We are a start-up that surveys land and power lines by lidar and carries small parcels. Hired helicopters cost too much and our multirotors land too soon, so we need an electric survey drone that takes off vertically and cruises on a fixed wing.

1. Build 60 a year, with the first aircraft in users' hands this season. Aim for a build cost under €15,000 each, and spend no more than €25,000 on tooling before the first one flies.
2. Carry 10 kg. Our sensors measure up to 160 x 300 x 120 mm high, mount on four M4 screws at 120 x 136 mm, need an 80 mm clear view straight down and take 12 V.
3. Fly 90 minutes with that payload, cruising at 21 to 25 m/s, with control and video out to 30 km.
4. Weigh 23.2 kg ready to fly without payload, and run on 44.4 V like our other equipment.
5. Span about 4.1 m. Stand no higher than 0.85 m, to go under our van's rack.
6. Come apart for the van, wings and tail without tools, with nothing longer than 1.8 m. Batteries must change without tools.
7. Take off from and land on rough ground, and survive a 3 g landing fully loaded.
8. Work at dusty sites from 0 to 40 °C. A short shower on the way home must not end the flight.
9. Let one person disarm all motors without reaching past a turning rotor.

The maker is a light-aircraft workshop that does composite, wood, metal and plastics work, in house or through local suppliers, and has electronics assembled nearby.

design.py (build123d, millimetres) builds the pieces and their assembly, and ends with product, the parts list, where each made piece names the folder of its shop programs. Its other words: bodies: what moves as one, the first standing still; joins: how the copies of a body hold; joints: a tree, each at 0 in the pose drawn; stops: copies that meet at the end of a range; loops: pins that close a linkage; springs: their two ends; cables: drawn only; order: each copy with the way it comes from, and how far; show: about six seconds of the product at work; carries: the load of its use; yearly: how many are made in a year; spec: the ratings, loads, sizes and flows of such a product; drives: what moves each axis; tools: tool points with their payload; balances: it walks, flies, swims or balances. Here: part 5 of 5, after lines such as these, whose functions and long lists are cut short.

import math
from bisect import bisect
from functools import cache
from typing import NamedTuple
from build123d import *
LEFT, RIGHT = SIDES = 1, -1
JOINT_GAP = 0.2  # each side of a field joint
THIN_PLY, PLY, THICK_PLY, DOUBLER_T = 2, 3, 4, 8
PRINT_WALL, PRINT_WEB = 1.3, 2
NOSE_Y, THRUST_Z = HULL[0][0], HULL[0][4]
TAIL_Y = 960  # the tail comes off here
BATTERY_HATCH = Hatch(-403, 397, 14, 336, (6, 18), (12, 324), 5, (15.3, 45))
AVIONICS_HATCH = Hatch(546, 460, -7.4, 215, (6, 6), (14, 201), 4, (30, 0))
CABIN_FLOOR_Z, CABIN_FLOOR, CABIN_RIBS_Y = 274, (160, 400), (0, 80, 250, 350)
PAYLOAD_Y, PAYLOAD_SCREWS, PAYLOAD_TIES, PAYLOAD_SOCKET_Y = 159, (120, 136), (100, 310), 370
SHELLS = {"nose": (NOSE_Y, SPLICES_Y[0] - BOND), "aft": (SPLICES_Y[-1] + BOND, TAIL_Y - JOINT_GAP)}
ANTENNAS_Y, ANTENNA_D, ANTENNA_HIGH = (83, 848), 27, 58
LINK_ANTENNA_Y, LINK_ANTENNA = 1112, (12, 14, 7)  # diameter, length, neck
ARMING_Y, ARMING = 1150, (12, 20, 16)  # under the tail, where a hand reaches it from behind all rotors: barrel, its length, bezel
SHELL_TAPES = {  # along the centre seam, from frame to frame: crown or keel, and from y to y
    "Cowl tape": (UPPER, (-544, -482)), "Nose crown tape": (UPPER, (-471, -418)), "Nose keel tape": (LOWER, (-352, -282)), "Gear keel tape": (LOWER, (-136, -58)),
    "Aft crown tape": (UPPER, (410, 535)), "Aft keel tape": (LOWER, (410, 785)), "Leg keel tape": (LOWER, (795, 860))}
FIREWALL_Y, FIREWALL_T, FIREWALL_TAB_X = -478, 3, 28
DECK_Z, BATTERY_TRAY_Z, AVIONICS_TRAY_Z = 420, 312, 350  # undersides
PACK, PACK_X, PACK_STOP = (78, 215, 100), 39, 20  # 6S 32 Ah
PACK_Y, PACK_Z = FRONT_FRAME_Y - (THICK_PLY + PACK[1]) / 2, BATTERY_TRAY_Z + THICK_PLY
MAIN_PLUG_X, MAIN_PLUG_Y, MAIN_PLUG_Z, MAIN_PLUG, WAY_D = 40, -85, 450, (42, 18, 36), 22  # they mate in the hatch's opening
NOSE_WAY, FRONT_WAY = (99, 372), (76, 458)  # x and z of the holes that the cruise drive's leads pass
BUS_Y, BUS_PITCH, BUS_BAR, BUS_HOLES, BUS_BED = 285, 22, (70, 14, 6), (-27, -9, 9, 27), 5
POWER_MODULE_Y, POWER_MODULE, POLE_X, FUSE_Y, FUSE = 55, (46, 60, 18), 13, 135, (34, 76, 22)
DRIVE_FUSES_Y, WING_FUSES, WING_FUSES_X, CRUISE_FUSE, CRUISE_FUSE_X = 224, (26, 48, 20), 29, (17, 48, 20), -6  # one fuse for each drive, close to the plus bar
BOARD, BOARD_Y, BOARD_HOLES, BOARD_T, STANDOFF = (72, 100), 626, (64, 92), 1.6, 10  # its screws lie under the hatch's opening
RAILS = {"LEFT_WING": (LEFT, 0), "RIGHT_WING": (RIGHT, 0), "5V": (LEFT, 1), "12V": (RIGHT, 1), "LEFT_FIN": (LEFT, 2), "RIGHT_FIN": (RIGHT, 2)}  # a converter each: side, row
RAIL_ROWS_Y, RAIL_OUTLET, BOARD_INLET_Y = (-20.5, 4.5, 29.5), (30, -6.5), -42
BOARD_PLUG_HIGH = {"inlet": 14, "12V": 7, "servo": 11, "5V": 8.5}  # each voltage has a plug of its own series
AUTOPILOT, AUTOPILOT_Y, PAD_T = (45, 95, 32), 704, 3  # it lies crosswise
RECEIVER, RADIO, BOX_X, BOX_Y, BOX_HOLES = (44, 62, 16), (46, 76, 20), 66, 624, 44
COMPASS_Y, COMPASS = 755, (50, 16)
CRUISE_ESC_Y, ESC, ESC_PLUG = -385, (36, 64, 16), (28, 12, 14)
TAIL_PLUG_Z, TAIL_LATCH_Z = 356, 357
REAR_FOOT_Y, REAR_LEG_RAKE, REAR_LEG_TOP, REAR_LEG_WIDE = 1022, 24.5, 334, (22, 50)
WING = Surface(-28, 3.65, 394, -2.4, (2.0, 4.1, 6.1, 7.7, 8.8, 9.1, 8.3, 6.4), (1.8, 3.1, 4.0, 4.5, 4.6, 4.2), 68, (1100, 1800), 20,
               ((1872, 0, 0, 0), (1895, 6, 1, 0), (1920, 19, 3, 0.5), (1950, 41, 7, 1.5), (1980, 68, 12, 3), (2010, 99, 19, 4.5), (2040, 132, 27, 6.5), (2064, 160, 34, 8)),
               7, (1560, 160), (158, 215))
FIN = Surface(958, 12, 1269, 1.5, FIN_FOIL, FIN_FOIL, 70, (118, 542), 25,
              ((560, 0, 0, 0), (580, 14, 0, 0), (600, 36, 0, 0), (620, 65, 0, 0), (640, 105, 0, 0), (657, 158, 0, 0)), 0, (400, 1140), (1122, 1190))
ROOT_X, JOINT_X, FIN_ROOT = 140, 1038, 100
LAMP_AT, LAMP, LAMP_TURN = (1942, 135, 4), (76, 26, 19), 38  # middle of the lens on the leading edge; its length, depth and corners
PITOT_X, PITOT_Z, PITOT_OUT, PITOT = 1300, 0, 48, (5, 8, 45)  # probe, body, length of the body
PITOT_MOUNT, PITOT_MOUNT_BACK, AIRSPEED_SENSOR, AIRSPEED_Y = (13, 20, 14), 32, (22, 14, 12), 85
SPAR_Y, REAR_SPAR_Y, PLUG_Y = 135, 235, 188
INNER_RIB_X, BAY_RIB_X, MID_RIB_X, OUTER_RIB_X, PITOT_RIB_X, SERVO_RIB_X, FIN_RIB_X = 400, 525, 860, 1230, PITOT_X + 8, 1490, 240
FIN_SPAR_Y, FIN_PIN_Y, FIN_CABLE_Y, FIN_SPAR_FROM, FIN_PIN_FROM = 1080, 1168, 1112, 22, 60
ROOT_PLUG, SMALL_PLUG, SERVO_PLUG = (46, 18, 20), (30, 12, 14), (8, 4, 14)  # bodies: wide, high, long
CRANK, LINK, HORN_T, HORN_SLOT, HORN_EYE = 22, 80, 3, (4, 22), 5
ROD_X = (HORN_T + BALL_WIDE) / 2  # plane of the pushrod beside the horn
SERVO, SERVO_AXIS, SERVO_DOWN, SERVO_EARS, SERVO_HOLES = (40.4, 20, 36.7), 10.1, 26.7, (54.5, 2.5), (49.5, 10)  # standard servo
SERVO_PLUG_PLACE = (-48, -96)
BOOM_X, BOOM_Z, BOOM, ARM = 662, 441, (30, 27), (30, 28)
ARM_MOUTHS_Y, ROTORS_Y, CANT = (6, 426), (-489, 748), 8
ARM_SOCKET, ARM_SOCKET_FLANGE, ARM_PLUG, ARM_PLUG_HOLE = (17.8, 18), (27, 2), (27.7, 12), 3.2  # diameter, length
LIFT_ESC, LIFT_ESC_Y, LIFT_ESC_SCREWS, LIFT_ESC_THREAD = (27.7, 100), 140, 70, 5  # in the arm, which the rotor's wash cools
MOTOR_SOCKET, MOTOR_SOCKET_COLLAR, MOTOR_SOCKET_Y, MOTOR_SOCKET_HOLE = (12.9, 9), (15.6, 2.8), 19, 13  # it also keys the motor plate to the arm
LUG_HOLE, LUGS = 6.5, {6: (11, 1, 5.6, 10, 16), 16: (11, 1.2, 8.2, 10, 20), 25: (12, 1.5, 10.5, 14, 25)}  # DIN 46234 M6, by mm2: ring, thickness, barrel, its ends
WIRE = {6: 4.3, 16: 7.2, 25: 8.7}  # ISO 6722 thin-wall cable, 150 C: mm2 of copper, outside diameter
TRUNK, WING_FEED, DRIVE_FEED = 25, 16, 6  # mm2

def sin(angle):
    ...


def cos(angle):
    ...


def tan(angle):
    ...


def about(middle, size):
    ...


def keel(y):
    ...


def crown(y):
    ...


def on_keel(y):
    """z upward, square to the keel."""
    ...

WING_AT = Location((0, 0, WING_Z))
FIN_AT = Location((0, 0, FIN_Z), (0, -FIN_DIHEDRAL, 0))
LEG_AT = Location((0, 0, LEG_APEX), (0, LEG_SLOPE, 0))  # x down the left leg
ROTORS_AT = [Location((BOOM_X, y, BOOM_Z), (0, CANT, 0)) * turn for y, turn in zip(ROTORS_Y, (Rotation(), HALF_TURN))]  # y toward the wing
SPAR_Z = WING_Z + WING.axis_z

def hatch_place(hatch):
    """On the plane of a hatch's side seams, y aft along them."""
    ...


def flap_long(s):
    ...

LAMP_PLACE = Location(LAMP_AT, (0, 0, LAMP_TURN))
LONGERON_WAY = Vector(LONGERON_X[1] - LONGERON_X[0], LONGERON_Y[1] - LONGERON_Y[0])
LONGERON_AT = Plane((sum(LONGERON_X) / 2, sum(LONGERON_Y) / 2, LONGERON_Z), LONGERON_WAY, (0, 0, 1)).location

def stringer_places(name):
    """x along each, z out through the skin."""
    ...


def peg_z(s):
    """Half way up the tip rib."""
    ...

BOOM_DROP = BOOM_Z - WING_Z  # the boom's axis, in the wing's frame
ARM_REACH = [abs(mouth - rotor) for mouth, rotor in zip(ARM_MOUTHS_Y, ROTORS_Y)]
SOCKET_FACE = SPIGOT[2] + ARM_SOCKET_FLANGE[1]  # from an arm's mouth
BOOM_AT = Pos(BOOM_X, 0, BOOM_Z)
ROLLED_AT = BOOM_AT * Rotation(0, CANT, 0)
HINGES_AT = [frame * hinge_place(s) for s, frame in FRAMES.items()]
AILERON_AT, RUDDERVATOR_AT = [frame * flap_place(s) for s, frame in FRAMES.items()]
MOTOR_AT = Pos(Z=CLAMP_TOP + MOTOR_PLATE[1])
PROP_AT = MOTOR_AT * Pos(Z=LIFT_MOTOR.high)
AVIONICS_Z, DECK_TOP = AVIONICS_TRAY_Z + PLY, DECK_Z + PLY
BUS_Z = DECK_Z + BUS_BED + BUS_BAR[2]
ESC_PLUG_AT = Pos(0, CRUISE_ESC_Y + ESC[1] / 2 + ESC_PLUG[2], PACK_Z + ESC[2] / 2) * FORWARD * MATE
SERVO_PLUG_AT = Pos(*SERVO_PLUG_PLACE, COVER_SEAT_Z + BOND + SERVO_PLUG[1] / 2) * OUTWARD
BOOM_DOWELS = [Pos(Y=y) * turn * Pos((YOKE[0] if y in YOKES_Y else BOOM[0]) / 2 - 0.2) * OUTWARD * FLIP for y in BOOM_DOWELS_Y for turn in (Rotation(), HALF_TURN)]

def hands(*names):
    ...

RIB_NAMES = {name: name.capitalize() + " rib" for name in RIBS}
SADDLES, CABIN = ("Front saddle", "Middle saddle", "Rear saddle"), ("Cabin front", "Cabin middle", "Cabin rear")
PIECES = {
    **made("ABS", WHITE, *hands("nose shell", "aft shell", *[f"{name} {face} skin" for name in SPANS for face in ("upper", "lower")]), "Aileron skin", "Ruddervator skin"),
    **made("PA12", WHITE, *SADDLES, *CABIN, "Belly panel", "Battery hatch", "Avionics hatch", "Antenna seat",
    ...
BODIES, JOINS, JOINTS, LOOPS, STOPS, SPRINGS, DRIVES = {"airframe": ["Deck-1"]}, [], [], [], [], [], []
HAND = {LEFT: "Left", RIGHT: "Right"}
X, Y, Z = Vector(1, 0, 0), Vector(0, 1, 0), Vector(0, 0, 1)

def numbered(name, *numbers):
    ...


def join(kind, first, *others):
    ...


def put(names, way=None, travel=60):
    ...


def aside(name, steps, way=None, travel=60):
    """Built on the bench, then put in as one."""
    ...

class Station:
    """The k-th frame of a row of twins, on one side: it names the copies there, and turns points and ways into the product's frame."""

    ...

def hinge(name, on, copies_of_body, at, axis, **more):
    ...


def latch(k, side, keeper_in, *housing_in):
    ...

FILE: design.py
def control_surface(k, side, skins):
    """The surface with its bearings, and the servo on its cover: the steps for each."""
    s, kind = ((WING, "aileron"), (FIN, "ruddervator"))[k]
    at, own = Station(HINGES_AT[k], side, k), Station((AILERON_AT, RUDDERVATOR_AT)[k], side)
    name = f"{HAND[side].lower()} {kind}"
    skin, tube, horn = (own(f"{kind.capitalize()} {part}") for part in ("skin", "tube", "horn"))
    plugs, bearings = (own(f"{kind.capitalize()} {part}", 2) for part in ("plug", "bearing"))
    ends, balls, screws, nuts = (at(part, 2) for part in ("Rod end", "Rod end ball", "Ball screw", "Pushrod nut"))
    web = own(("Cove web", "Fin cove web")[k])
    out, aft, up = at.way(X), at.way(Y), at.way(Z)
    axis, throw = out * side, [-s.throw, s.throw]
    hinge(name, "airframe", [at("Servo output"), balls[0], screws[0]], at.point(0, -LINK, 0), axis, range=throw)
    hinge(f"{name} pushrod", name, [at("Pushrod"), *ends, *nuts], at.point(ROD_X, -LINK, -CRANK), axis, range=throw)
    hinge(f"{name} surface", "airframe", [skin, tube, horn, *plugs, balls[1], screws[1]], at.point(0, 0, 0), axis, range=throw)
    LOOPS.append({"between": [f"{name} pushrod", f"{name} surface"], "at": at.point(ROD_X, 0, -CRANK), "axis": [round(v, 5) for v in axis]})
    DRIVES.append({"joint": name, "by": [at("Servo case"), at("Servo output")], "rated": 0.7, "peak": 2, "speed": 400})
    for part in (skin, tube):
        join("glue", part, horn, *plugs)
    for part in skins:
        join("glue", part, web, *bearings)
    join("glue", at(f"{kind} servo frame"), skins[1], at("Servo socket"))
    join("press", at("Servo socket"), at("Servo plug"))  # plugged in by hand, and held by its contacts
    hangers = [own("Aileron hinge")] * (s is WING)
    join("glue", web, *hangers)
    surface = [put(skin), put(plugs[0], -out), put(plugs[1], out), put(horn, -own.way(Z)), *[put(hanger, -own.way(Y)) for hanger in hangers],
               put(tube, out, flap_long(s) + 30), put(bearings[0], -out), put(bearings[1], out)]
    servo = [put([at("Servo case"), at("Servo output")]), put([ends[0], balls[0]], out), put(screws[0], out)]
    cover = [put(at(f"{kind} servo cover")), *aside(f"{name} servo", servo, up), put(at("Servo screw", 4), out, 12),
             put(at("Pushrod"), aft), put(nuts[0], aft), put(nuts[1], aft), put([ends[1], balls[1]], aft)]
    plug = {"put": [at("Servo plug")], "path": [[round(v, 3) for v in move] for move in (out * SERVO_PLUG[0], -up * 40)]}
    return ([put(at("Servo socket"), up), put(web, own.way(Z)), *aside(name, surface, own.way(Z))],
            [plug, *aside(f"{name} cover", cover, -up), put(at("Cover screw", 4), -up, 20), put(screws[1], out, 12)])


def stringers(name, side, skin, *ribs):
    """Lays them in the ribs' notches."""
    places = stringer_places(name)
    strips = Station(WING_AT, side)(name, len(places))
    for part in (skin, *ribs):
        join("glue", part, *strips)
    return [put(strip, Station(WING_AT * at, side).way(Z), 20) for strip, at in zip(strips, places)]


def boom(side):
    """Yokes, spigots and sockets are bonded and dowelled on the bench."""
    at = Station(ROLLED_AT, side)
    tube, yokes, dowels, across = at("Boom tube"), at("Yoke", 2), at("Dowel", len(BOOM_DOWELS)), at.way(X)
    steps = [put(tube), put(yokes[0], -Y, 100), put(yokes[1], Y, 160)]
    join("glue", tube, *yokes)
    for k, way in enumerate((-Y, Y)):
        end = Station(ROTORS_AT[k], side, k)
        spigot, socket, dowel = end("Spigot"), end("Arm socket"), f"Dowel-{2 * len(BOOM_DOWELS) + end.index + 1}"
        join("glue", spigot, tube, socket, dowel)
        steps += [put(spigot, way), put(socket, way), put(dowel, -end.way(Z), 20)]
    join("glue", tube, *dowels)
    return [*steps, put(dowels[::2], across, 20), put(dowels[1::2], -across, 20)]


def inner_wing(side):
    at = Station(WING_AT, side)
    out, name = X * side, f"{HAND[side].lower()} inner wing"
    skins, tape = (at("inner upper skin"), at("inner lower skin")), at("inner edge tape")
    on_socket = root, root_doubler, root_latch, inner_former, inner, bay, boom_doubler = [
        at(RIB_NAMES[rib]) for rib in ("root", "root doubler", "root latch", "inner former", "inner", "bay", "boom doubler")]
    on_spar = cheek, far_cheek, mid_former, mid, joint_latch, joint = [
        at(RIB_NAMES[rib]) for rib in ("inner cheek", "outer cheek", "mid former", "mid", "joint latch", "joint")]
    sleeves, washers, screws, pods = at("Spar sleeve", 2), at("Washer M4", 4), at("Yoke screw", 4), [at("front pod"), at("rear pod")]
    for part in (*skins, at("Rear spar")):
        join("glue", part, *on_socket, *on_spar)
    join("glue", skins[0], skins[1], tape, at("Vent"))
    join("glue", skins[1], tape, *pods)
    join("glue", at("Wing socket"), *on_socket, *sleeves)
    join("glue", at("Mid spar"), *on_spar, *sleeves)
    join("glue", at("Boom tube"), *pods)
    join("glue", root, root_doubler, at("Root plug"))
    join("glue", cheek, boom_doubler)
    join("glue", joint, at("Signal socket"))
    spar = [put(at("Mid spar")), put(sleeves[1], -out, 160), put(sleeves[0], -out)]
    frame = [put(at("Wing socket")), put(inner, out, 260), put(bay, out, 130), put(boom_doubler, out), put(inner_former, -out, 170), put(root_latch, -out),
             put(root_doubler, -out), put(root, -out), *aside(f"{name} spar", spar, out, 170), put(cheek, out, 420), put(far_cheek, out, 380), put(mid_former, out, 290),
             put(mid, out, 200), put(joint_latch, out), put(joint, out), put(at("Rear spar"), -out, 920), put(at("Root plug"), -out), put(at("Signal socket"), out)]
    return aside(name, [
        put(skins[1]), *aside(f"{name} frame", frame, Z, 80), put(tape, Z), *aside(f"{name} boom", boom(side), -Z),
        put(washers[:2], -out, 10), put(screws[:2], -out, 20), put(washers[2:], out, 10), put(screws[2:], out, 20),
        *stringers("Inner stringer", side, skins[0], inner_former, inner, bay), *stringers("Mid stringer", side, skins[0], mid_former, mid),
        put(skins[0], Z), put(at("Vent"), Z), put(pods[0], -Y, 230), put(pods[1], Y, 410)], out, 360)


def outer_wing(side):
    at, lamp = Station(WING_AT, side), Station(WING_AT * LAMP_PLACE, side)
    out, name = X * side, f"{HAND[side].lower()} outer wing"
    skins, tape, sleeves = (at("outer upper skin"), at("outer lower skin")), at("outer edge tape"), at("Tip sleeve", 2)
    on_spar = root, former, outer, pitot, beside_servo, last = [at(RIB_NAMES[rib]) for rib in ("outer root", "outer former", "outer", "pitot", "servo", "spar end")]
    on_tip_spar = aileron_former, tip_former, tip = [at(RIB_NAMES[rib]) for rib in ("aileron former", "tip former", "tip")]
    surface, servo = control_surface(0, side, skins)
    for skin in skins:
        join("glue", skin, tape, *on_spar, *on_tip_spar)
    join("glue", *skins)
    join("glue", at("Outer spar"), *on_spar, *sleeves)
    join("glue", at("Tip spar"), *on_tip_spar, *sleeves)
    join("glue", at("Outer pin"), root, former, outer)
    join("glue", root, at("Signal plug"))
    join("glue", at("wing tip"), tip, at("lamp board"))
    spar = [put(at("Tip spar")), put(sleeves[1], -out, 130), put(sleeves[0], -out)]
    frame = [put(at("Outer spar")), put(root, out, 540), put(former, out, 440), put(outer, out, 350), put(pitot, out, 260), put(beside_servo, out, 90), put(last, out),
             put(at("Outer pin"), -out, 290), *aside(f"{name} spar", spar, out, 130), put(aileron_former, out, 220), put(tip_former, out, 120), put(tip, out),
             put(at("Signal plug"), -out)]
    if side == LEFT:
        join("glue", "Pitot mount-1", pitot, "Pitot-1")
        join("glue", root, "Airspeed sensor-1")
        frame += [put("Pitot mount-1", -Y), put("Pitot-1", -Y), put("Airspeed sensor-1", -out)]
    light = [put(at("wing tip")), put(at("lamp board"), -lamp.way(Y)), put(at("lens"), -lamp.way(Y)), put(at("Lens screw", 2), -lamp.way(Y), 20)]
    return aside(name, [put(skins[1]), put(at("aileron servo frame"), Z), *aside(f"{name} frame", frame, Z), *surface, put(tape, Z),
                        *stringers("Outer stringer", side, skins[0], former, outer, pitot, beside_servo), put(skins[0], Z), *aside(f"{name} tip", light, out), *servo], out, 220)


def fin(side):
    at = Station(FIN_AT, side)
    out, up, name = at.way(X), at.way(Z), f"{HAND[side].lower()} fin"
    skins = at("fin upper skin"), at("fin lower skin")
    ribs = root, middle, last, tip = [at(RIB_NAMES[rib]) for rib in ("fin root", "fin", "fin spar end", "fin tip")]
    surface, servo = control_surface(1, side, skins)
    for skin in skins:
        join("glue", skin, *ribs, at("Fin tip web"), at("fin edge tape"))
    join("glue", *skins)
    join("glue", at("Fin spar"), *ribs[:3], "Tail cone-1")
    join("glue", at("Fin pin"), root, middle, "Tail cone-1")
    join("glue", at("Fin tip web"), last, tip)
    join("glue", tip, at("fin tip"))
    frame = [put(at("Fin spar")), put(root, -out, 100), put(middle, out, 180), put(last, out), put(at("Fin pin"), -out, 200), put(at("Fin tip web"), out), put(tip, out)]
    return aside(name, [put(skins[1]), put(at("ruddervator servo frame"), up), *aside(f"{name} frame", frame, up), *surface,
                        put(at("fin edge tape"), up), put(skins[0], up), put(at("fin tip"), out), *servo], out, 100)


def lift_drive(k, side):
    """The steps for its arm, and those for its propeller."""
    at = Station(ROTORS_AT[k], side, k)
    name, up, away = f"{HAND[side].lower()} {('front', 'rear')[k]} rotor", at.way(Z), -at.way(Y)
    tube = Station(BOOM_AT, side)(("Front arm tube", "Rear arm tube")[k])
    clockwise = side == SIDES[k]
    propeller = f"{'Clockwise' if clockwise else 'Anticlockwise'} propeller-{k + 1}"
    rotor = [at("Lift bell"), at("Lift magnets")]
    hinge(name, "airframe", [*rotor, propeller, at("Propeller washer"), *at("Propeller screw", 4)], at.point(PROP_AT.position), -up if clockwise else up)
    DRIVES.append({"joint": name, "by": [at("Lift stator"), at("Lift magnets")], "rated": 2.7, "peak": 5, "speed": 33000})
    join("glue", tube, at("Boom cap"))
    join("glue", at("Lift motor base"), at("Motor plug"))
    join("clamp", tube, at("Collar"), *at("Motor clamp", 2))
    motor = [at("Lift motor base"), at("Lift stator"), at("Lift windings"), *at("Lift motor bearing", 2), *rotor]
    *controller_screws, plug_screw = at("Controller screw", 3)
    right = at.way(X) * -side * SIDES[k]
    arm = [put(tube), put(at("Lift controller"), -away, ARM_REACH[k]), put(at("Arm plug"), -away, 120), put(controller_screws, -up, 20), put(plug_screw, right, 20),
           put(at("Motor clamp", 2), away, 110), put(at("Boom cap"), away), put(at("Motor socket"), up), put(at("Motor plate"), up), put(at("Plate screw", 4), up),
           put(at("Pinch screw", 2), -up), *aside(f"{name} motor", [put(motor), put(at("Motor plug"), -up)], up), put(at("Motor screw", 4), -up), put(at("Collar"), -away)]
    return ([*aside(f"{name} arm", arm, away, 110), put(at("Arm screw"), up, 20), put(at("Collar screw", 2), at.way(X), 20)],
            [put(propeller, up), put(at("Propeller washer"), up), put(at("Propeller screw", 4), up)])


def cruise_drive():
    """The steps for the firewall with its motor, and those for the propeller."""
    rotor = ["Cruise bell-1", "Cruise magnets-1"]
    nose = ["Back plate-1", "Cruise propeller-1", "Cruise washer-1", "Cruise nut-1", "Spinner-1", "Spinner screw-1"]
    hinge("cruise propeller", "airframe", rotor + nose, [0, NOSE_Y, THRUST_Z], -Y)
    DRIVES.append({"joint": "cruise propeller", "by": ["Cruise stator-1", "Cruise magnets-1"], "rated": 2.5, "peak": 4, "speed": 42000})
    motor = ["Cruise motor base-1", "Cruise stator-1", "Cruise windings-1", *numbered("Cruise motor bearing", 1, 2), *rotor]
    join("glue", "Firewall-1", "Motor socket-5")
    join("glue", motor[0], "Motor plug-5")
    wall = [put("Firewall-1"), put("Motor socket-5", Y), *aside("cruise motor", [put(motor), put("Motor plug-5", Y)], -Y), put(numbered("Motor screw", 17, 18, 19, 20), Y)]
    return aside("firewall", wall, -Y), [put(part, -Y) for part in nose]


def body_frame(firewall):
    gear_frames, cheeks, brackets = ["Front gear frame-1", "Rear gear frame-1"], numbered("Keel cheek", 1, 2), numbered("Longeron bracket", 1, 2)
    deck_nuts, sockets, pads = numbered("Plywood nut", 5, 6, 7, 8), numbered("Main socket", 1, 2), ["Autopilot pad-1", *numbered("Mounting pad", 1, 2)]
    padded, keel_nuts = ["Autopilot-1", "RTK receiver-1", "Datalink radio-1"], numbered("Keel nut", 1, 2)
    join("glue", "Deck-1", "Front frame-1", "Rear frame-1", "Signal socket-4", *deck_nuts)
    join("glue", "Battery tray-1", "Firewall-1", "Nose frame-1", "Keel frame-1", "Front frame-1", *gear_frames, *brackets)
    join("glue", "Keel tube-1", "Keel frame-1", *gear_frames, "Leg block-1", "Front frame-1")
    join("glue", "Avionics tray-1", "Rear frame-1", "Mid frame-1", "Bay frame-1", "Compass-1", *pads)  # compass and pads are self-adhesive, and peel off
    for pad, unit in zip(pads, padded):
        join("glue", pad, unit)
    join("glue", "Nose frame-1", "Pack buffer-1")
    join("glue", "Front frame-1", *sockets)
    for frame in ("Bay frame-1", "Latch frame-1"):
        join("glue", frame, *cheeks)
    join("glue", "Tail frame-1", *cheeks, "Signal socket-3")
    join("press", cheeks[1], *keel_nuts)
    join("glue", "Speed controller-1", "Controller socket-1")
    join("press", "Controller socket-1", "Controller plug-1")  # plugged in by hand, and held by its contacts
    gear, longerons = [put("Leg block-1")], []
    for side, bracket in zip(SIDES, brackets):
        at, along = Station(LEG_AT, side), Station(LONGERON_AT, side)
        join("glue", at("Front leg"), at("foot"))
        join("glue", along("Longeron"), bracket, "Front frame-1", "Deck-1", "Rear frame-1", "Mid frame-1")
        gear += [put(at("Front leg"), at.way(Z)), put(numbered("Leg screw", at.index + 1, at.index + 3), at.way(Z), 20), put(at("foot"), at.way(X), 30)]
        longerons += [put(along("Longeron"), -along.way(X), LONGERON_WAY.Y + 20)]
    for k, way in enumerate((-Y, Y)):
        gear += [put(gear_frames[k], way), put(numbered("Washer M5", k + 1, k + 3), way), put(numbered("Block screw", k + 1, k + 3), way)]
    front = [put("Battery tray-1"), put("Speed controller-1", Z), put(numbered("Tray screw", 9, 10), -Z), put("Controller socket-1", Y, 20), put("Controller plug-1", Y, 20),
             *aside("front gear", gear, -Z), put("Keel frame-1", -Z), put("Keel tube-1", -Y, 240), put("Nose frame-1", Z), put("Pack buffer-1", Y), put(brackets, Z), *firewall]
    avionics = [put("Avionics tray-1"), put([*numbered("Standoff", 1, 2, 3, 4), *pads, "Compass-1"], Z), put(numbered("Tray screw", 1, 2, 3, 4), -Z),
                put(["Regulator board-1", *padded], Z), put(numbered("Board screw", 1, 2, 3, 4), Z), put("Mid frame-1", Z)]
    return [put("Deck-1"), put([*deck_nuts, "Signal socket-4"], Z), put("Front frame-1", -Y), put("Rear frame-1", Y), put(sockets, -Y),
            *aside("battery bay", front, -Y), *aside("avionics", avionics, Y), *longerons, put("Bay frame-1", Y), put(cheeks[0], Y),
            *aside("left keel cheek", [put(cheeks[1]), put(keel_nuts, X, 10)], Y), put("Latch frame-1", Z), put("Tail frame-1", Y), put("Signal socket-3", Y)]


def body_shells():
    front, middle, rear = (f"{name}-1" for name in SADDLES)
    join("glue", front, middle, "Deck-1", "Front frame-1", "Antenna jack-1")
    join("glue", middle, rear, "Deck-1", "Centre socket-1", "Rear joiner-1", *numbered("Root socket", 1, 2))
    join("glue", rear, "Deck-1", "Rear frame-1")
    steps = [put(middle, Z, 130)]
    for k, saddle in enumerate((front, rear)):
        inserts = numbered("Cabin insert", 2 * k + 1, 2 * k + 2)
        join("press", saddle, *inserts)  # knurled, and melted in with a hot tip
        antenna = [put("Antenna jack-1", -Z, 15), put("RTK antenna-1", Z)] * (k == 0)
        steps += aside(saddle[:-2].lower(), [put(saddle), put(inserts[0], X), put(inserts[1], -X), *antenna], Z, 130)
    steps += [put("Centre socket-1", X, 300), put("Rear joiner-1", X, 400), put("Root socket-1", X), put("Root socket-2", -X)]
    in_nose = ["Battery sill-1", "Firewall-1", "Nose frame-1", "Keel frame-1", "Front gear frame-1", "Rear gear frame-1", "Front frame-1", "Battery tray-1"]
    in_aft = ["Avionics sill-1", "Rear frame-1", "Mid frame-1", "Bay frame-1", "Latch frame-1", "Tail frame-1", "Avionics tray-1"]
    for name, hatch, nut, frames in (("nose", BATTERY_HATCH, "Blind nut M5", in_nose), ("aft", AVIONICS_HATCH, "Blind nut M4", in_aft)):
        left, right = (f"{shell}-1" for shell in hands(f"{name} shell"))
        tapes = [f"{tape}-1" for tape, (_, span) in SHELL_TAPES.items() if SHELLS[name][0] < span[0] < SHELLS[name][1]]
        join("glue", left, right, *frames, *tapes)
        join("glue", right, *frames, *tapes)
        join("glue", frames[0], *numbered(nut, 1, 2))
        sill = [put(frames[0]), put(numbered(nut, 1, 2), -hatch_place(hatch).z_axis.direction)]
        steps += [*aside(f"left {name} shell", [put(left), put(tapes, -X, 30)], X, 150), *aside(f"{name} sill", sill, -X, 250), put(right, -X, 150)]
    for shell, bracket in zip(hands("nose shell"), numbered("Longeron bracket", 1, 2)):
        join("glue", f"{shell}-1", bracket)
    join("glue", "Belly panel-1", "Leg block-1")
    join("glue", "Antenna seat-1", "Left aft shell-1", "Right aft shell-1", "Antenna jack-2")
    join("glue", "Tail socket-1", "Bay frame-1", "Latch frame-1", "Tail frame-1")
    antenna = [put("Antenna seat-1"), put("Antenna jack-2", -Z), put("RTK antenna-2", Z)]
    return [*steps, put("Belly panel-1", -Z), put("Tail socket-1", Y, 190), *aside("rear antenna", antenna, Z),
            put("Rear leg-1", Y * sin(REAR_LEG_RAKE) - Z * cos(REAR_LEG_RAKE), 90), put(numbered("Washer M5", 5, 6), -X, 100), put(numbered("Keel bolt", 1, 2), -X, 120)]

def power_tray():
    bars, eight = numbered("Bus bar", 1, 2), range(1, 9)
    lugs = [*numbered("Trunk lug", 1, 2), *numbered("Ring lug", 1, 2, 3, 4), *numbered("Cruise lug", 1, 2)]
    fuses = [*numbered("Wing fuse pair", 1, 2), "Cruise fuse-1"]
    join("glue", "Bus bed-1", "Power tray-1", *bars)
    join("glue", "Power tray-1", *fuses)
    tray = [put("Power tray-1"), put(["Main fuse-1", "Power module-1", "Bus bed-1", *fuses], Z), put(numbered("Tray screw", 5, 6, 7, 8), -Z), put(bars, Z),
            put(lugs, Z), *[put(numbered(part, *eight), Z) for part in ("Spring washer", "Bus screw")]]
    return [*aside("power tray", tray, -Z, 200), put(numbered("Washer M4", 9, 10, 11, 12), -Z), put(numbered("Power tray screw", 1, 2, 3, 4), -Z)]


def tail():
    in_front = [*numbered("Tail pin", 1, 2), "Tail tube-1", "Signal plug-3"]
    join("glue", "Tail cone-1", *in_front, "Tail cap-1", "Datalink antenna-1", "Arming switch-1")
    below = [put(part, -on_keel(y).z_axis.direction) for part, y in (("Datalink antenna-1", LINK_ANTENNA_Y), ("Arming switch-1", ARMING_Y))]
    return aside("tail", [put("Tail cone-1"), put(in_front, -Y, 150), *below, *fin(LEFT), *fin(RIGHT), put("Tail cap-1", Y)], Y, 190)


def load():
    """Cabin, packs and hatches."""
    sections, packs, nuts = [f"{name}-1" for name in CABIN], numbered("Battery pack", 1, 2), numbered("Plywood nut", 1, 2, 3, 4)
    join("glue", sections[1], sections[0], sections[2], "Window glass-1")
    join("glue", "Cabin floor-1", *sections, *nuts)
    for k in (1, 2):
        join("press", f"Main socket-{k}", f"Main plug-{k}")  # plugged in by hand, and held by its contacts
    front, rear = (hatch_place(hatch).z_axis.direction for hatch in (BATTERY_HATCH, AVIONICS_HATCH))
    lift_out = [[0, 0, PACK_STOP + 2], [0, -56, 0], [0, 0, 200]]
    cabin = [put(sections[0]), put(sections[1], Y), put(sections[2], Y), put("Window glass-1", Z, 160), *aside("cabin floor", [put("Cabin floor-1"), put(nuts, -Z)], Z, 160)]
    return [*aside("cabin", cabin, -Z, 180), put(numbered("Cabin screw", 1, 3), X, 20), put(numbered("Cabin screw", 2, 4), -X, 20),
            *[{"put": [pack], "path": lift_out} for pack in packs], {"put": numbered("Battery strap", 1, 2), "in_place": "threaded"},
            {"put": numbered("Main plug", 1, 2), "path": [[0, -30, 0], [0, 0, 80]]},
            put("Battery hatch-1", front, 80), put(["Wing screw-1", "Thumb screw-1"], front), put("Avionics hatch-1", rear), put(numbered("Hatch screw", 1, 2), rear)]


FIREWALL_STEPS, SPINNER_STEPS = cruise_drive()
LIFT_STEPS = [lift_drive(k, side) for k in (0, 1) for side in SIDES]
ORDER = [*body_frame(FIREWALL_STEPS), *body_shells(), *power_tray(), put("Joiner-1", X, 640), *tail()]
for wing_side in SIDES:
    here = Station(WING_AT, wing_side)
    ORDER += [*inner_wing(wing_side), *outer_wing(wing_side),
              *latch(0, wing_side, "Front saddle-1", here("Root rib"), here("Root latch rib")),
              *latch(1, wing_side, "Rear saddle-1", here("Root rib"), here("Root latch rib")),
              *latch(2, wing_side, here("Outer root rib"), here("Joint rib"), here("Joint latch rib")),
              *latch(3, wing_side, "Tail cone-1", "Tail frame-1", "Latch frame-1")]
ORDER += [*[step for arm, _ in LIFT_STEPS for step in arm], *load(), *[step for _, propeller in LIFT_STEPS for step in propeller], *SPINNER_STEPS]


# ---------------------------------------------------------------- cables
RIBBON_CORE, SERVO_CORES, COAX = 1.3, ("brown", "red", "orange"), 2.8


def lead(d, colour, *corners_of_run):
    """A cable along straight runs between the given corners, bent round each at a little over three diameters."""
    points = [Vector(corner) for corner in corners_of_run]
    ways = [(b - a).normalized() for a, b in zip(points, points[1:])]
    through = [(points[0], ways[0])]
    for corner, before, after in zip(points[1:], ways, ways[1:]):
        reach = 3.2 * d * tan(before.get_angle(after) / 2)
        through += [(corner - before * reach, before), (corner + after * reach, after)]
    through.append((points[-1], ways[-1]))
    return {"d": d, "finish": f"{colour} rubber", "through": [["airframe", [round(v, 2) for v in at], [round(v, 4) for v in way]] for at, way in through]}


def ribbon(colours, *corners_of_run):
    """Thin cores, one over the other."""
    return [lead(RIBBON_CORE, colour, *[Vector(corner) + Z * RIBBON_CORE * (k - (len(colours) - 1) / 2) for corner in corners_of_run]) for k, colour in enumerate(colours)]


def phases(station_at, *corners_of_run):
    """A motor's three leads, side by side along x."""
    return [lead(WIRE[DRIVE_FEED], colour, *[station_at(x, y, z) for y, z in corners_of_run]) for colour, x in zip(("black", "blue", "yellow"), (-4.4, 0, 4.4))]


def bus_lug(section, x, pole):
    """The mouth of a lug on the front (plus, 0) or rear (minus, 1) bar."""
    return Vector(x, about(BUS_Y, BUS_PITCH + 2 * LUGS[section][4])[pole], BUS_Z + LUGS[section][2] / 2)


def to_nose(side, x_end, drop=0.0):
    """Over the longeron, down behind its bracket, forward beside the pack, and into the cruise controller's plug."""
    (x0, z0), (x1, z1), (_, face, z) = FRONT_WAY, NOSE_WAY, ESC_PLUG_AT.position
    run = [(x0, 20, z0), (x0, -72, z0), (98, -90 + drop, 458), (120.5, -104 + 2 * drop, 438), (116, -122 + drop, 392), (x1, -140, z1), (x1, -294, z1)]
    return [*[(side * x, y, high - drop) for x, y, high in run], (x_end, -306, z), (x_end, face + ESC_PLUG[2], z)]


def power_cables():
    trunk, feed, core = (WIRE[section] for section in (TRUNK, WING_FEED, DRIVE_FEED))
    plug_back, socket_back = about(MAIN_PLUG_Y, 2 * MAIN_PLUG[2])
    inner_pole, outer_pole = about(MAIN_PLUG_X, 17)
    (fuse_in, fuse_out), (module_in, module_out) = about(FUSE_Y, FUSE[1]), about(POWER_MODULE_Y, POWER_MODULE[1])
    fuses_out, fuses_in = about(DRIVE_FUSES_Y, WING_FUSES[1])
    low, root_x = DECK_Z + POWER_MODULE[2] / 2, ROOT_X - ROOT_PLUG[2]
    (plus, minus), (cruise_plus, cruise_minus) = ([bus_lug(section, x, pole) for pole in (0, 1)] for section, x in ((TRUNK, BUS_HOLES[2]), (DRIVE_FEED, BUS_HOLES[1])))
    cables = [
        lead(trunk, "blue", *[(x, y, MAIN_PLUG_Z) for x, y in ((inner_pole, socket_back), (inner_pole, -19), (-inner_pole, -19), (-inner_pole, socket_back))]),
        lead(trunk, "red", (POLE_X, module_out, low), (POLE_X, fuse_in, low)),
        lead(trunk, "red", (POLE_X, fuse_out, low), (POLE_X, 182, low), plus - Y * 44, plus),
        lead(trunk, "black", (-POLE_X, module_out, low), (-POLE_X, 160, low), (-POLE_X, 210, 455), (-POLE_X, 258, 455), (-POLE_X, 296, 488), (-POLE_X, minus.Y + 29, 488),
             minus + Y * 29, minus),
        lead(core, "red", cruise_plus, (cruise_plus.X, fuses_in, cruise_plus.Z)),
        lead(core, "red", (-10, fuses_out, 426), (-10, 184, 425), (-36, 170, 427), (-36, 112, 428), *to_nose(RIGHT, -9, 2.5)),
        lead(core, "black", cruise_minus, cruise_minus + Y * 16, (-22, cruise_minus.Y + 16, 459), (-22, 200, 459), (-22, 165, 438), (-36, 112, 434), *to_nose(RIGHT, 0, -2.5)),
        *phases(Vector, (CRUISE_ESC_Y - ESC[1] / 2, PACK_Z + ESC[2] / 2), (-427, PACK_Z + ESC[2] / 2), (-459, THRUST_Z + MOTOR_SOCKET_Y),
                (FIREWALL_Y + MOTOR_SOCKET[1], THRUST_Z + MOTOR_SOCKET_Y))]
    for side, colour in zip(SIDES, ("red", "black")):
        plus, minus = (bus_lug(WING_FEED, side * BUS_HOLES[-1], pole) for pole in (0, 1))
        cables += [
            *[lead(trunk, pole, (side * x, y, PACK_Z + PACK[2]), (side * x, y, MAIN_PLUG_Z), (side * x, plug_back, MAIN_PLUG_Z))
              for (x, y), pole in zip([(inner_pole, -200), (outer_pole, -165)][::side], ("black", "red"))],
            lead(trunk, colour, (side * outer_pole, socket_back, MAIN_PLUG_Z), (side * outer_pole, -34, MAIN_PLUG_Z), (side * POLE_X, 10, low), (side * POLE_X, module_in, low)),
            lead(feed, "red", plus, (plus.X, fuses_in, plus.Z)),
            *[lead(core, "red", (side * x, fuses_out, 433), (side * x, 185, 433), (side * 80, 185, z), (side * root_x, 185, z))
              for x, z in ((22, SPAR_Z + 4), (35, SPAR_Z - 4))],
            lead(feed, "black", minus, minus + Y * 24, (side * 68, minus.Y + 24, 458), (side * 68, 203, 458), (side * 100, 203, SPAR_Z), (side * root_x, 203, SPAR_Z))]
    return cables


def board_plug(x, y, kind):
    return Vector(x, BOARD_Y + y, AVIONICS_Z + STANDOFF + BOARD_T + BOARD_PLUG_HIGH[kind])


def outlet(rail):
    """The top of a rail's plug on the regulator board."""
    side, row = RAILS[rail]
    return board_plug(side * RAIL_OUTLET[0], RAIL_ROWS_Y[row] + side * RAIL_OUTLET[1], rail if rail in BOARD_PLUG_HIGH else "servo")


def avionics_cables():
    pilot_top, box_z, tap_z = AVIONICS_Z + PAD_T + AUTOPILOT[2] / 2, AVIONICS_Z + PAD_T + RECEIVER[2] / 2, DECK_Z + 6.5
    (receiver_front, receiver_rear), radio_rear = about(BOX_Y, RECEIVER[1]), BOX_Y + RADIO[1] / 2
    root_x, (tail_socket, tail_plug) = ROOT_X - ROOT_PLUG[2], about(TAIL_Y, 2 * (JOINT_GAP + SMALL_PLUG[2]))
    jacks, inlet, twelve = [crown(y) - PRINT_WEB - 4 for y in ANTENNAS_Y], board_plug(0, BOARD_INLET_Y, "inlet"), outlet("12V") - X * 3.5

    def rising(foot, z):
        return [foot, (foot.X, foot.Y, z)]

    def from_pilot(x, y, z):
        return rising(Vector(x, y, pilot_top), z)

    def to_module(side):
        return [(side * x, y, tap_z) for x, y in ((45, 350), (45, 70), (POWER_MODULE[0] / 2, 70))]

    def to_tail(x):
        return [(x, 880, TAIL_PLUG_Z), (x, tail_socket, TAIL_PLUG_Z)]

    cables = [
        lead(4, "red", *rising(inlet, 396), (12, 470, 396), (18, 425, 440), (18, 385, 440), *to_module(LEFT)),
        lead(3, "grey", *from_pilot(-24, 688, 402), (-24, 470, 402), (-24, 425, 440), (-24, 385, 440), *to_module(RIGHT)),
        lead(3, "white", *from_pilot(24, 688, 402), (24, 470, 402), (30, 425, 446), (30, 385, 446), (58, 350, 428), (58, 100, 428), *to_nose(LEFT, 9)),
        lead(4, "grey", *from_pilot(-24, 712, 410), (0, 640, 410), (0, 470, 410), (0, 430, 450), (0, PAYLOAD_SOCKET_Y, 450), (0, PAYLOAD_SOCKET_Y, DECK_Z + SMALL_PLUG[2])),
        lead(4, "grey", *from_pilot(28, 716, 390), (26, 800, 378), *to_tail(0)),
        *[lead(3, "red", *rising(outlet(rail), 394), *from_pilot(x, 690, 394)[::-1]) for rail, x in (("5V", 35), ("12V", -31))],
        lead(3, "red", *rising(twelve, 388), *rising(Vector(-BOX_X, twelve.Y, AVIONICS_Z + PAD_T + RADIO[2]), 388)[::-1]),
        *[lead(3, "grey", (side * 62, y, box_z), (side * 62, AUTOPILOT_Y, box_z), (side * AUTOPILOT[1] / 2, AUTOPILOT_Y, box_z)) for side, y in zip(SIDES, (receiver_rear, radio_rear))],
        lead(3, "grey", (0, AUTOPILOT_Y + AUTOPILOT[0] / 2, box_z - 2), (0, COMPASS_Y - COMPASS[0] / 2, box_z - 2)),
        lead(2, "grey", (4, tail_plug, TAIL_PLUG_Z), (4, 1000, TAIL_PLUG_Z), (6, 1060, 326), (6, 1125, 326), (0, ARMING_Y, 326), (0, ARMING_Y, keel(ARMING_Y) + ARMING[1] - 1)),
        lead(COAX, "brown", (-76, radio_rear, box_z), (-76, 720, box_z), (-46, 775, 374), (-30, 810, 372), *to_tail(-12)),
        lead(COAX, "brown", (76, receiver_rear, box_z), (76, 700, box_z), (62, 745, 398), (45, 800, 404), (0, ANTENNAS_Y[1], 408), (0, ANTENNAS_Y[1], jacks[1])),
        lead(COAX, "brown", (BOX_X, receiver_front, box_z), (BOX_X, 578, box_z), (54, 555, 410), (34, 480, 420), (14, 425, 460), (20, 360, 484), (0, 180, 496),
             (0, 112, 496), (0, ANTENNAS_Y[0], 492), (0, ANTENNAS_Y[0], jacks[0])),
        lead(COAX, "brown", (0, tail_plug, TAIL_PLUG_Z), (0, 1000, TAIL_PLUG_Z), (0, 1060, 318), (0, LINK_ANTENNA_Y, 318),
             (0, LINK_ANTENNA_Y, keel(LINK_ANTENNA_Y) + LINK_ANTENNA[2] + 2))]
    for side in SIDES:
        def on_side(*run):
            return [(side * x, y, z) for x, y, z in run]

        wing_rail, fin_rail = (outlet(f"{HAND[side].upper()}_{surface}") for surface in ("WING", "FIN"))
        cables += [
            lead(5, "grey", *from_pilot(side * 45, 688, 402),
                 *on_side((45, 470, 402), (45, 425, 446), (45, 390, 450), (60, 300, 481), (60, 175, 481), (95, 175, SPAR_Z), (root_x, 175, SPAR_Z))),
            lead(3, "red", *rising(wing_rail, 394), *on_side((38, 470, 394), (38, 425, 440), (38, 390, 448), (55, 300, 481), (55, 169, 481), (95, 169, SPAR_Z), (root_x, 169, SPAR_Z))),
            lead(3, "red", *rising(fin_rail, 386), *on_side((56, 676, 386), (56, 740, 386), (36, 790, 384)), *to_tail(side * 6))]
    return cables


def lift_cables(side):
    """From the root plug, down through the boom's slots to each arm's socket, and on inside the arm."""
    wing, root_x = Station(WING_AT, side).point, ROOT_X + 2 * JOINT_GAP + ROOT_PLUG[2]
    cores = ((WIRE[DRIVE_FEED], "red", -1, 12, 7.3, 0), (WIRE[DRIVE_FEED], "black", 3.5, 8.8, 10.5, 0), (2, "white", 1, 7.6, 6.1, -4))
    esc_out, esc_in = about(LIFT_ESC_Y, LIFT_ESC[1])
    cables = []
    for k, way in enumerate((-1, 1)):
        arm = Station(ROTORS_AT[k], side).point
        socket_y, plug_y = ARM_MOUTHS_Y[k] + way * (SOCKET_FACE - ARM_SOCKET[1]), ARM_REACH[k] - SOCKET_FACE - 2 * JOINT_GAP - ARM_PLUG[1]
        for d, colour, x, off_middle, z, sag in cores:
            y, level = PLUG_Y + way * off_middle, BOOM_DROP + sag
            cables += [lead(d, colour, wing(root_x, y, z), wing(BOOM_X + x, y, z), wing(BOOM_X + x, y + way * (z - level), level), wing(BOOM_X + x, socket_y, level)),
                       lead(d, colour, arm(x, plug_y, sag), arm(x, esc_in, sag))]
        cables += phases(arm, (esc_out, -3), (MOTOR_SOCKET_Y, -3), (MOTOR_SOCKET_Y, MOTOR_AT.position.Z - MOTOR_SOCKET[1]))
    return cables


def wing_cables(side):
    wing, fin_at, lamp = Station(WING_AT, side).point, Station(FIN_AT, side).point, Station(WING_AT * LAMP_PLACE, side).point
    aileron, ruddervator = (Station(at, side).point for at in HINGES_AT)
    root_x, (socket_x, plug_x) = ROOT_X + 2 * JOINT_GAP + ROOT_PLUG[2], about(JOINT_X, 2 * (JOINT_GAP + SMALL_PLUG[2]))
    z, (_, servo_y, servo_z) = WING.axis_z, SERVO_PLUG_AT.position
    servo_socket, servo_plug = about(SERVO_PLUG_PLACE[0], 2 * SERVO_PLUG[2])
    into_socket = [(servo_socket - 16, servo_y, servo_z), (servo_socket, servo_y, servo_z)]
    into_servo = [(servo_plug, servo_y, servo_z), (servo_plug + 4.5, servo_y, servo_z), (servo_plug + 4.5, -LINK - SERVO_AXIS, servo_z)]
    cables = [
        lead(4, "grey", wing(root_x, PLUG_Y, z), wing(socket_x, PLUG_Y, z)),
        *ribbon(SERVO_CORES, wing(plug_x, 194, z), wing(OUTER_RIB_X, 194, z), wing(PITOT_RIB_X, 190, z), *[aileron(*at) for at in into_socket]),
        *ribbon(("red", "black"), wing(plug_x, 184, z), wing(OUTER_RIB_X, 176, 9), wing(PITOT_RIB_X, 172, 9), wing(1370, 154, 12), wing(1465, 154, 12), wing(1510, 182, z),
                wing(1840, PLUG_Y, peg_z(WING)), wing(1890, PLUG_Y, peg_z(WING)), lamp(0, LAMP[1] + 15, 0), lamp(0, LAMP[1], 0)),
        *ribbon(SERVO_CORES, (side * 8, TAIL_Y + JOINT_GAP + SMALL_PLUG[2], TAIL_PLUG_Z), (side * 8, 1000, TAIL_PLUG_Z), (side * 14, 1060, 326), (side * 14, FIN_CABLE_Y, 326),
                fin_at(45, FIN_CABLE_Y, 0), fin_at(FIN_RIB_X - 6, FIN_CABLE_Y, 0), *[ruddervator(*at) for at in into_socket]),
        *[core for servo in (aileron, ruddervator) for core in ribbon(SERVO_CORES, *[servo(*at) for at in into_servo])]]
    if side == LEFT:
        pitot_end, sensor_x = WING.le(PITOT_X) + PITOT[2], JOINT_X + JOINT_GAP + AIRSPEED_SENSOR[2]
        cables += [*[lead(3, "clear", wing(PITOT_X, pitot_end, rise), wing(PITOT_X, 114, rise), wing(1260, 102, z + rise), wing(1100, AIRSPEED_Y, z + rise),
                          wing(sensor_x, AIRSPEED_Y, z + rise)) for rise in (-2, 2)],
                   lead(2, "grey", wing(sensor_x, AIRSPEED_Y + 7, z), wing(1070, AIRSPEED_Y + 7, z), wing(1070, 120, 23), wing(1070, 150, 23), wing(1070, 180, z),
                        wing(plug_x, 180, z))]
    return cables


# Rails
#   44.4 V, 130 A in hover and 311 A peak (four lift motors and the cruise motor): each pack > its own 350 A main plug; the sockets link the packs in series
#     > power module > 325 A fuse > bus bars, all in 25 mm2. The module's tap lies ahead of the fuse, so that the controls outlive a blown one
#   each wing, 65 A in hover and 124 A peak: plus bar > an 80 A fuse and a 6 mm2 lead for each lift drive > root plug, 80 A each;
#     back through the plug's 150 A contact > 16 mm2 > minus bar
#   regulator board, on the module's 5 A tap, six converters of 3.5 A: 7.4 V for each servo alone, 5 V and 12 V to the autopilot's carrier, 12 V also to the radio;
#     the module's own 5 V output backs the autopilot up. Plugs: JST NV for 44.4 V, XA for 12 V, VH for 7.4 V, Micro-Fit for 5 V
# Loads
#   lift motors, 62 A each at full thrust, 80 A in the phases at peak torque: root plug > a 6 mm2 pair for each arm > arm plug > speed controller in the arm
#     > three 6 mm2 phase leads > motor plug
#   cruise motor, 63 A peak: bus bars, with an 80 A fuse at the plus bar > 6 mm2 pair > controller plug > speed controller on the battery tray > three 6 mm2 phase leads > motor plug in the firewall
#   all five motors are sensorless and are braked by their controllers; throttle comes from autopilot outputs 1 to 5 on the white leads
#   each controller senses its currents, and holds them and its motor's speed to the set limits, also at full throttle on full packs
#   servos, 2.5 A at stall: 7.4 V on the thin red leads and outputs 6 to 9 in the grey looms, through the root, outer and tail plugs, then the ribbons and the servo plugs
#   tip lamps, 12 V, and the airspeed sensor, 5 V and I2C: the wing looms; RTK receiver, compass, radio and power module: grey leads to the autopilot
#   payload, 12 V, trigger and serial line: a grey loom from the autopilot's carrier to the socket in the deck
#   the stop: the transmitter's motor stop, or the arming switch (the autopilot's safety input, through the tail plug), shuts off all five drives;
#     with the rotors at rest, pulling either main plug makes everything dead
#   antennas: brown coaxial leads, two to the RTK receiver and one through the tail plug to the radio
CABLES = [*power_cables(), *avionics_cables(), *[cable for side in SIDES for cable in (*lift_cables(side), *wing_cables(side))]]

ROTORS = [joint["name"] for joint in JOINTS if joint["name"].endswith("rotor")]


def flight(rotors, propeller, roll, pitch, yaw, seconds):
    surfaces = {"left aileron": roll, "right aileron": -roll, "left ruddervator": pitch + yaw, "right ruddervator": pitch - yaw}
    return {"move": {**{rotor: 360 * rotors for rotor in ROTORS}, "cruise propeller": 360 * propeller, **surfaces}, "seconds": seconds, "steady": True}


product = {
    "name": "Electric VTOL fixed-wing survey drone, 4.1 m",
    "yearly": 60,
    "pieces": PIECES,
    "bodies": BODIES,
    "joins": JOINS,
    "joints": JOINTS,
    "loops": LOOPS,
    "stops": STOPS,
    "springs": SPRINGS,
    "drives": DRIVES,
    "tools": [{"on": "Cabin floor-1", "at": [0, PAYLOAD_Y, CABIN_FLOOR_Z + PLY], "payload_kg": 10}],
    "carries": [{"on": ["Cabin floor-1"], "newtons": 100}],
    "balances": True,
    "cables": CABLES,
    "order": ORDER,
    "show": [
        {"light": True, "seconds": 0.3},
        flight(4, 0, 0, 0, 0, 1.5), flight(8, 3, 0, 10, 0, 1.5), flight(9, 6, WING.throw, 0, 0, 0.8), flight(9, 9, -WING.throw, 0, 0, 0.8),
        flight(9, 11, 0, -FIN.throw, 0, 0.6), flight(9, 13, 0, 0, FIN.throw, 0.6), flight(9, 15, 0, 0, 0, 0.6)],
    "spec": {"size": [4128, 1920, 750], "grams": 26400, "volts": 44.4},  # 19.2 kg empty and 7.2 kg of packs
}
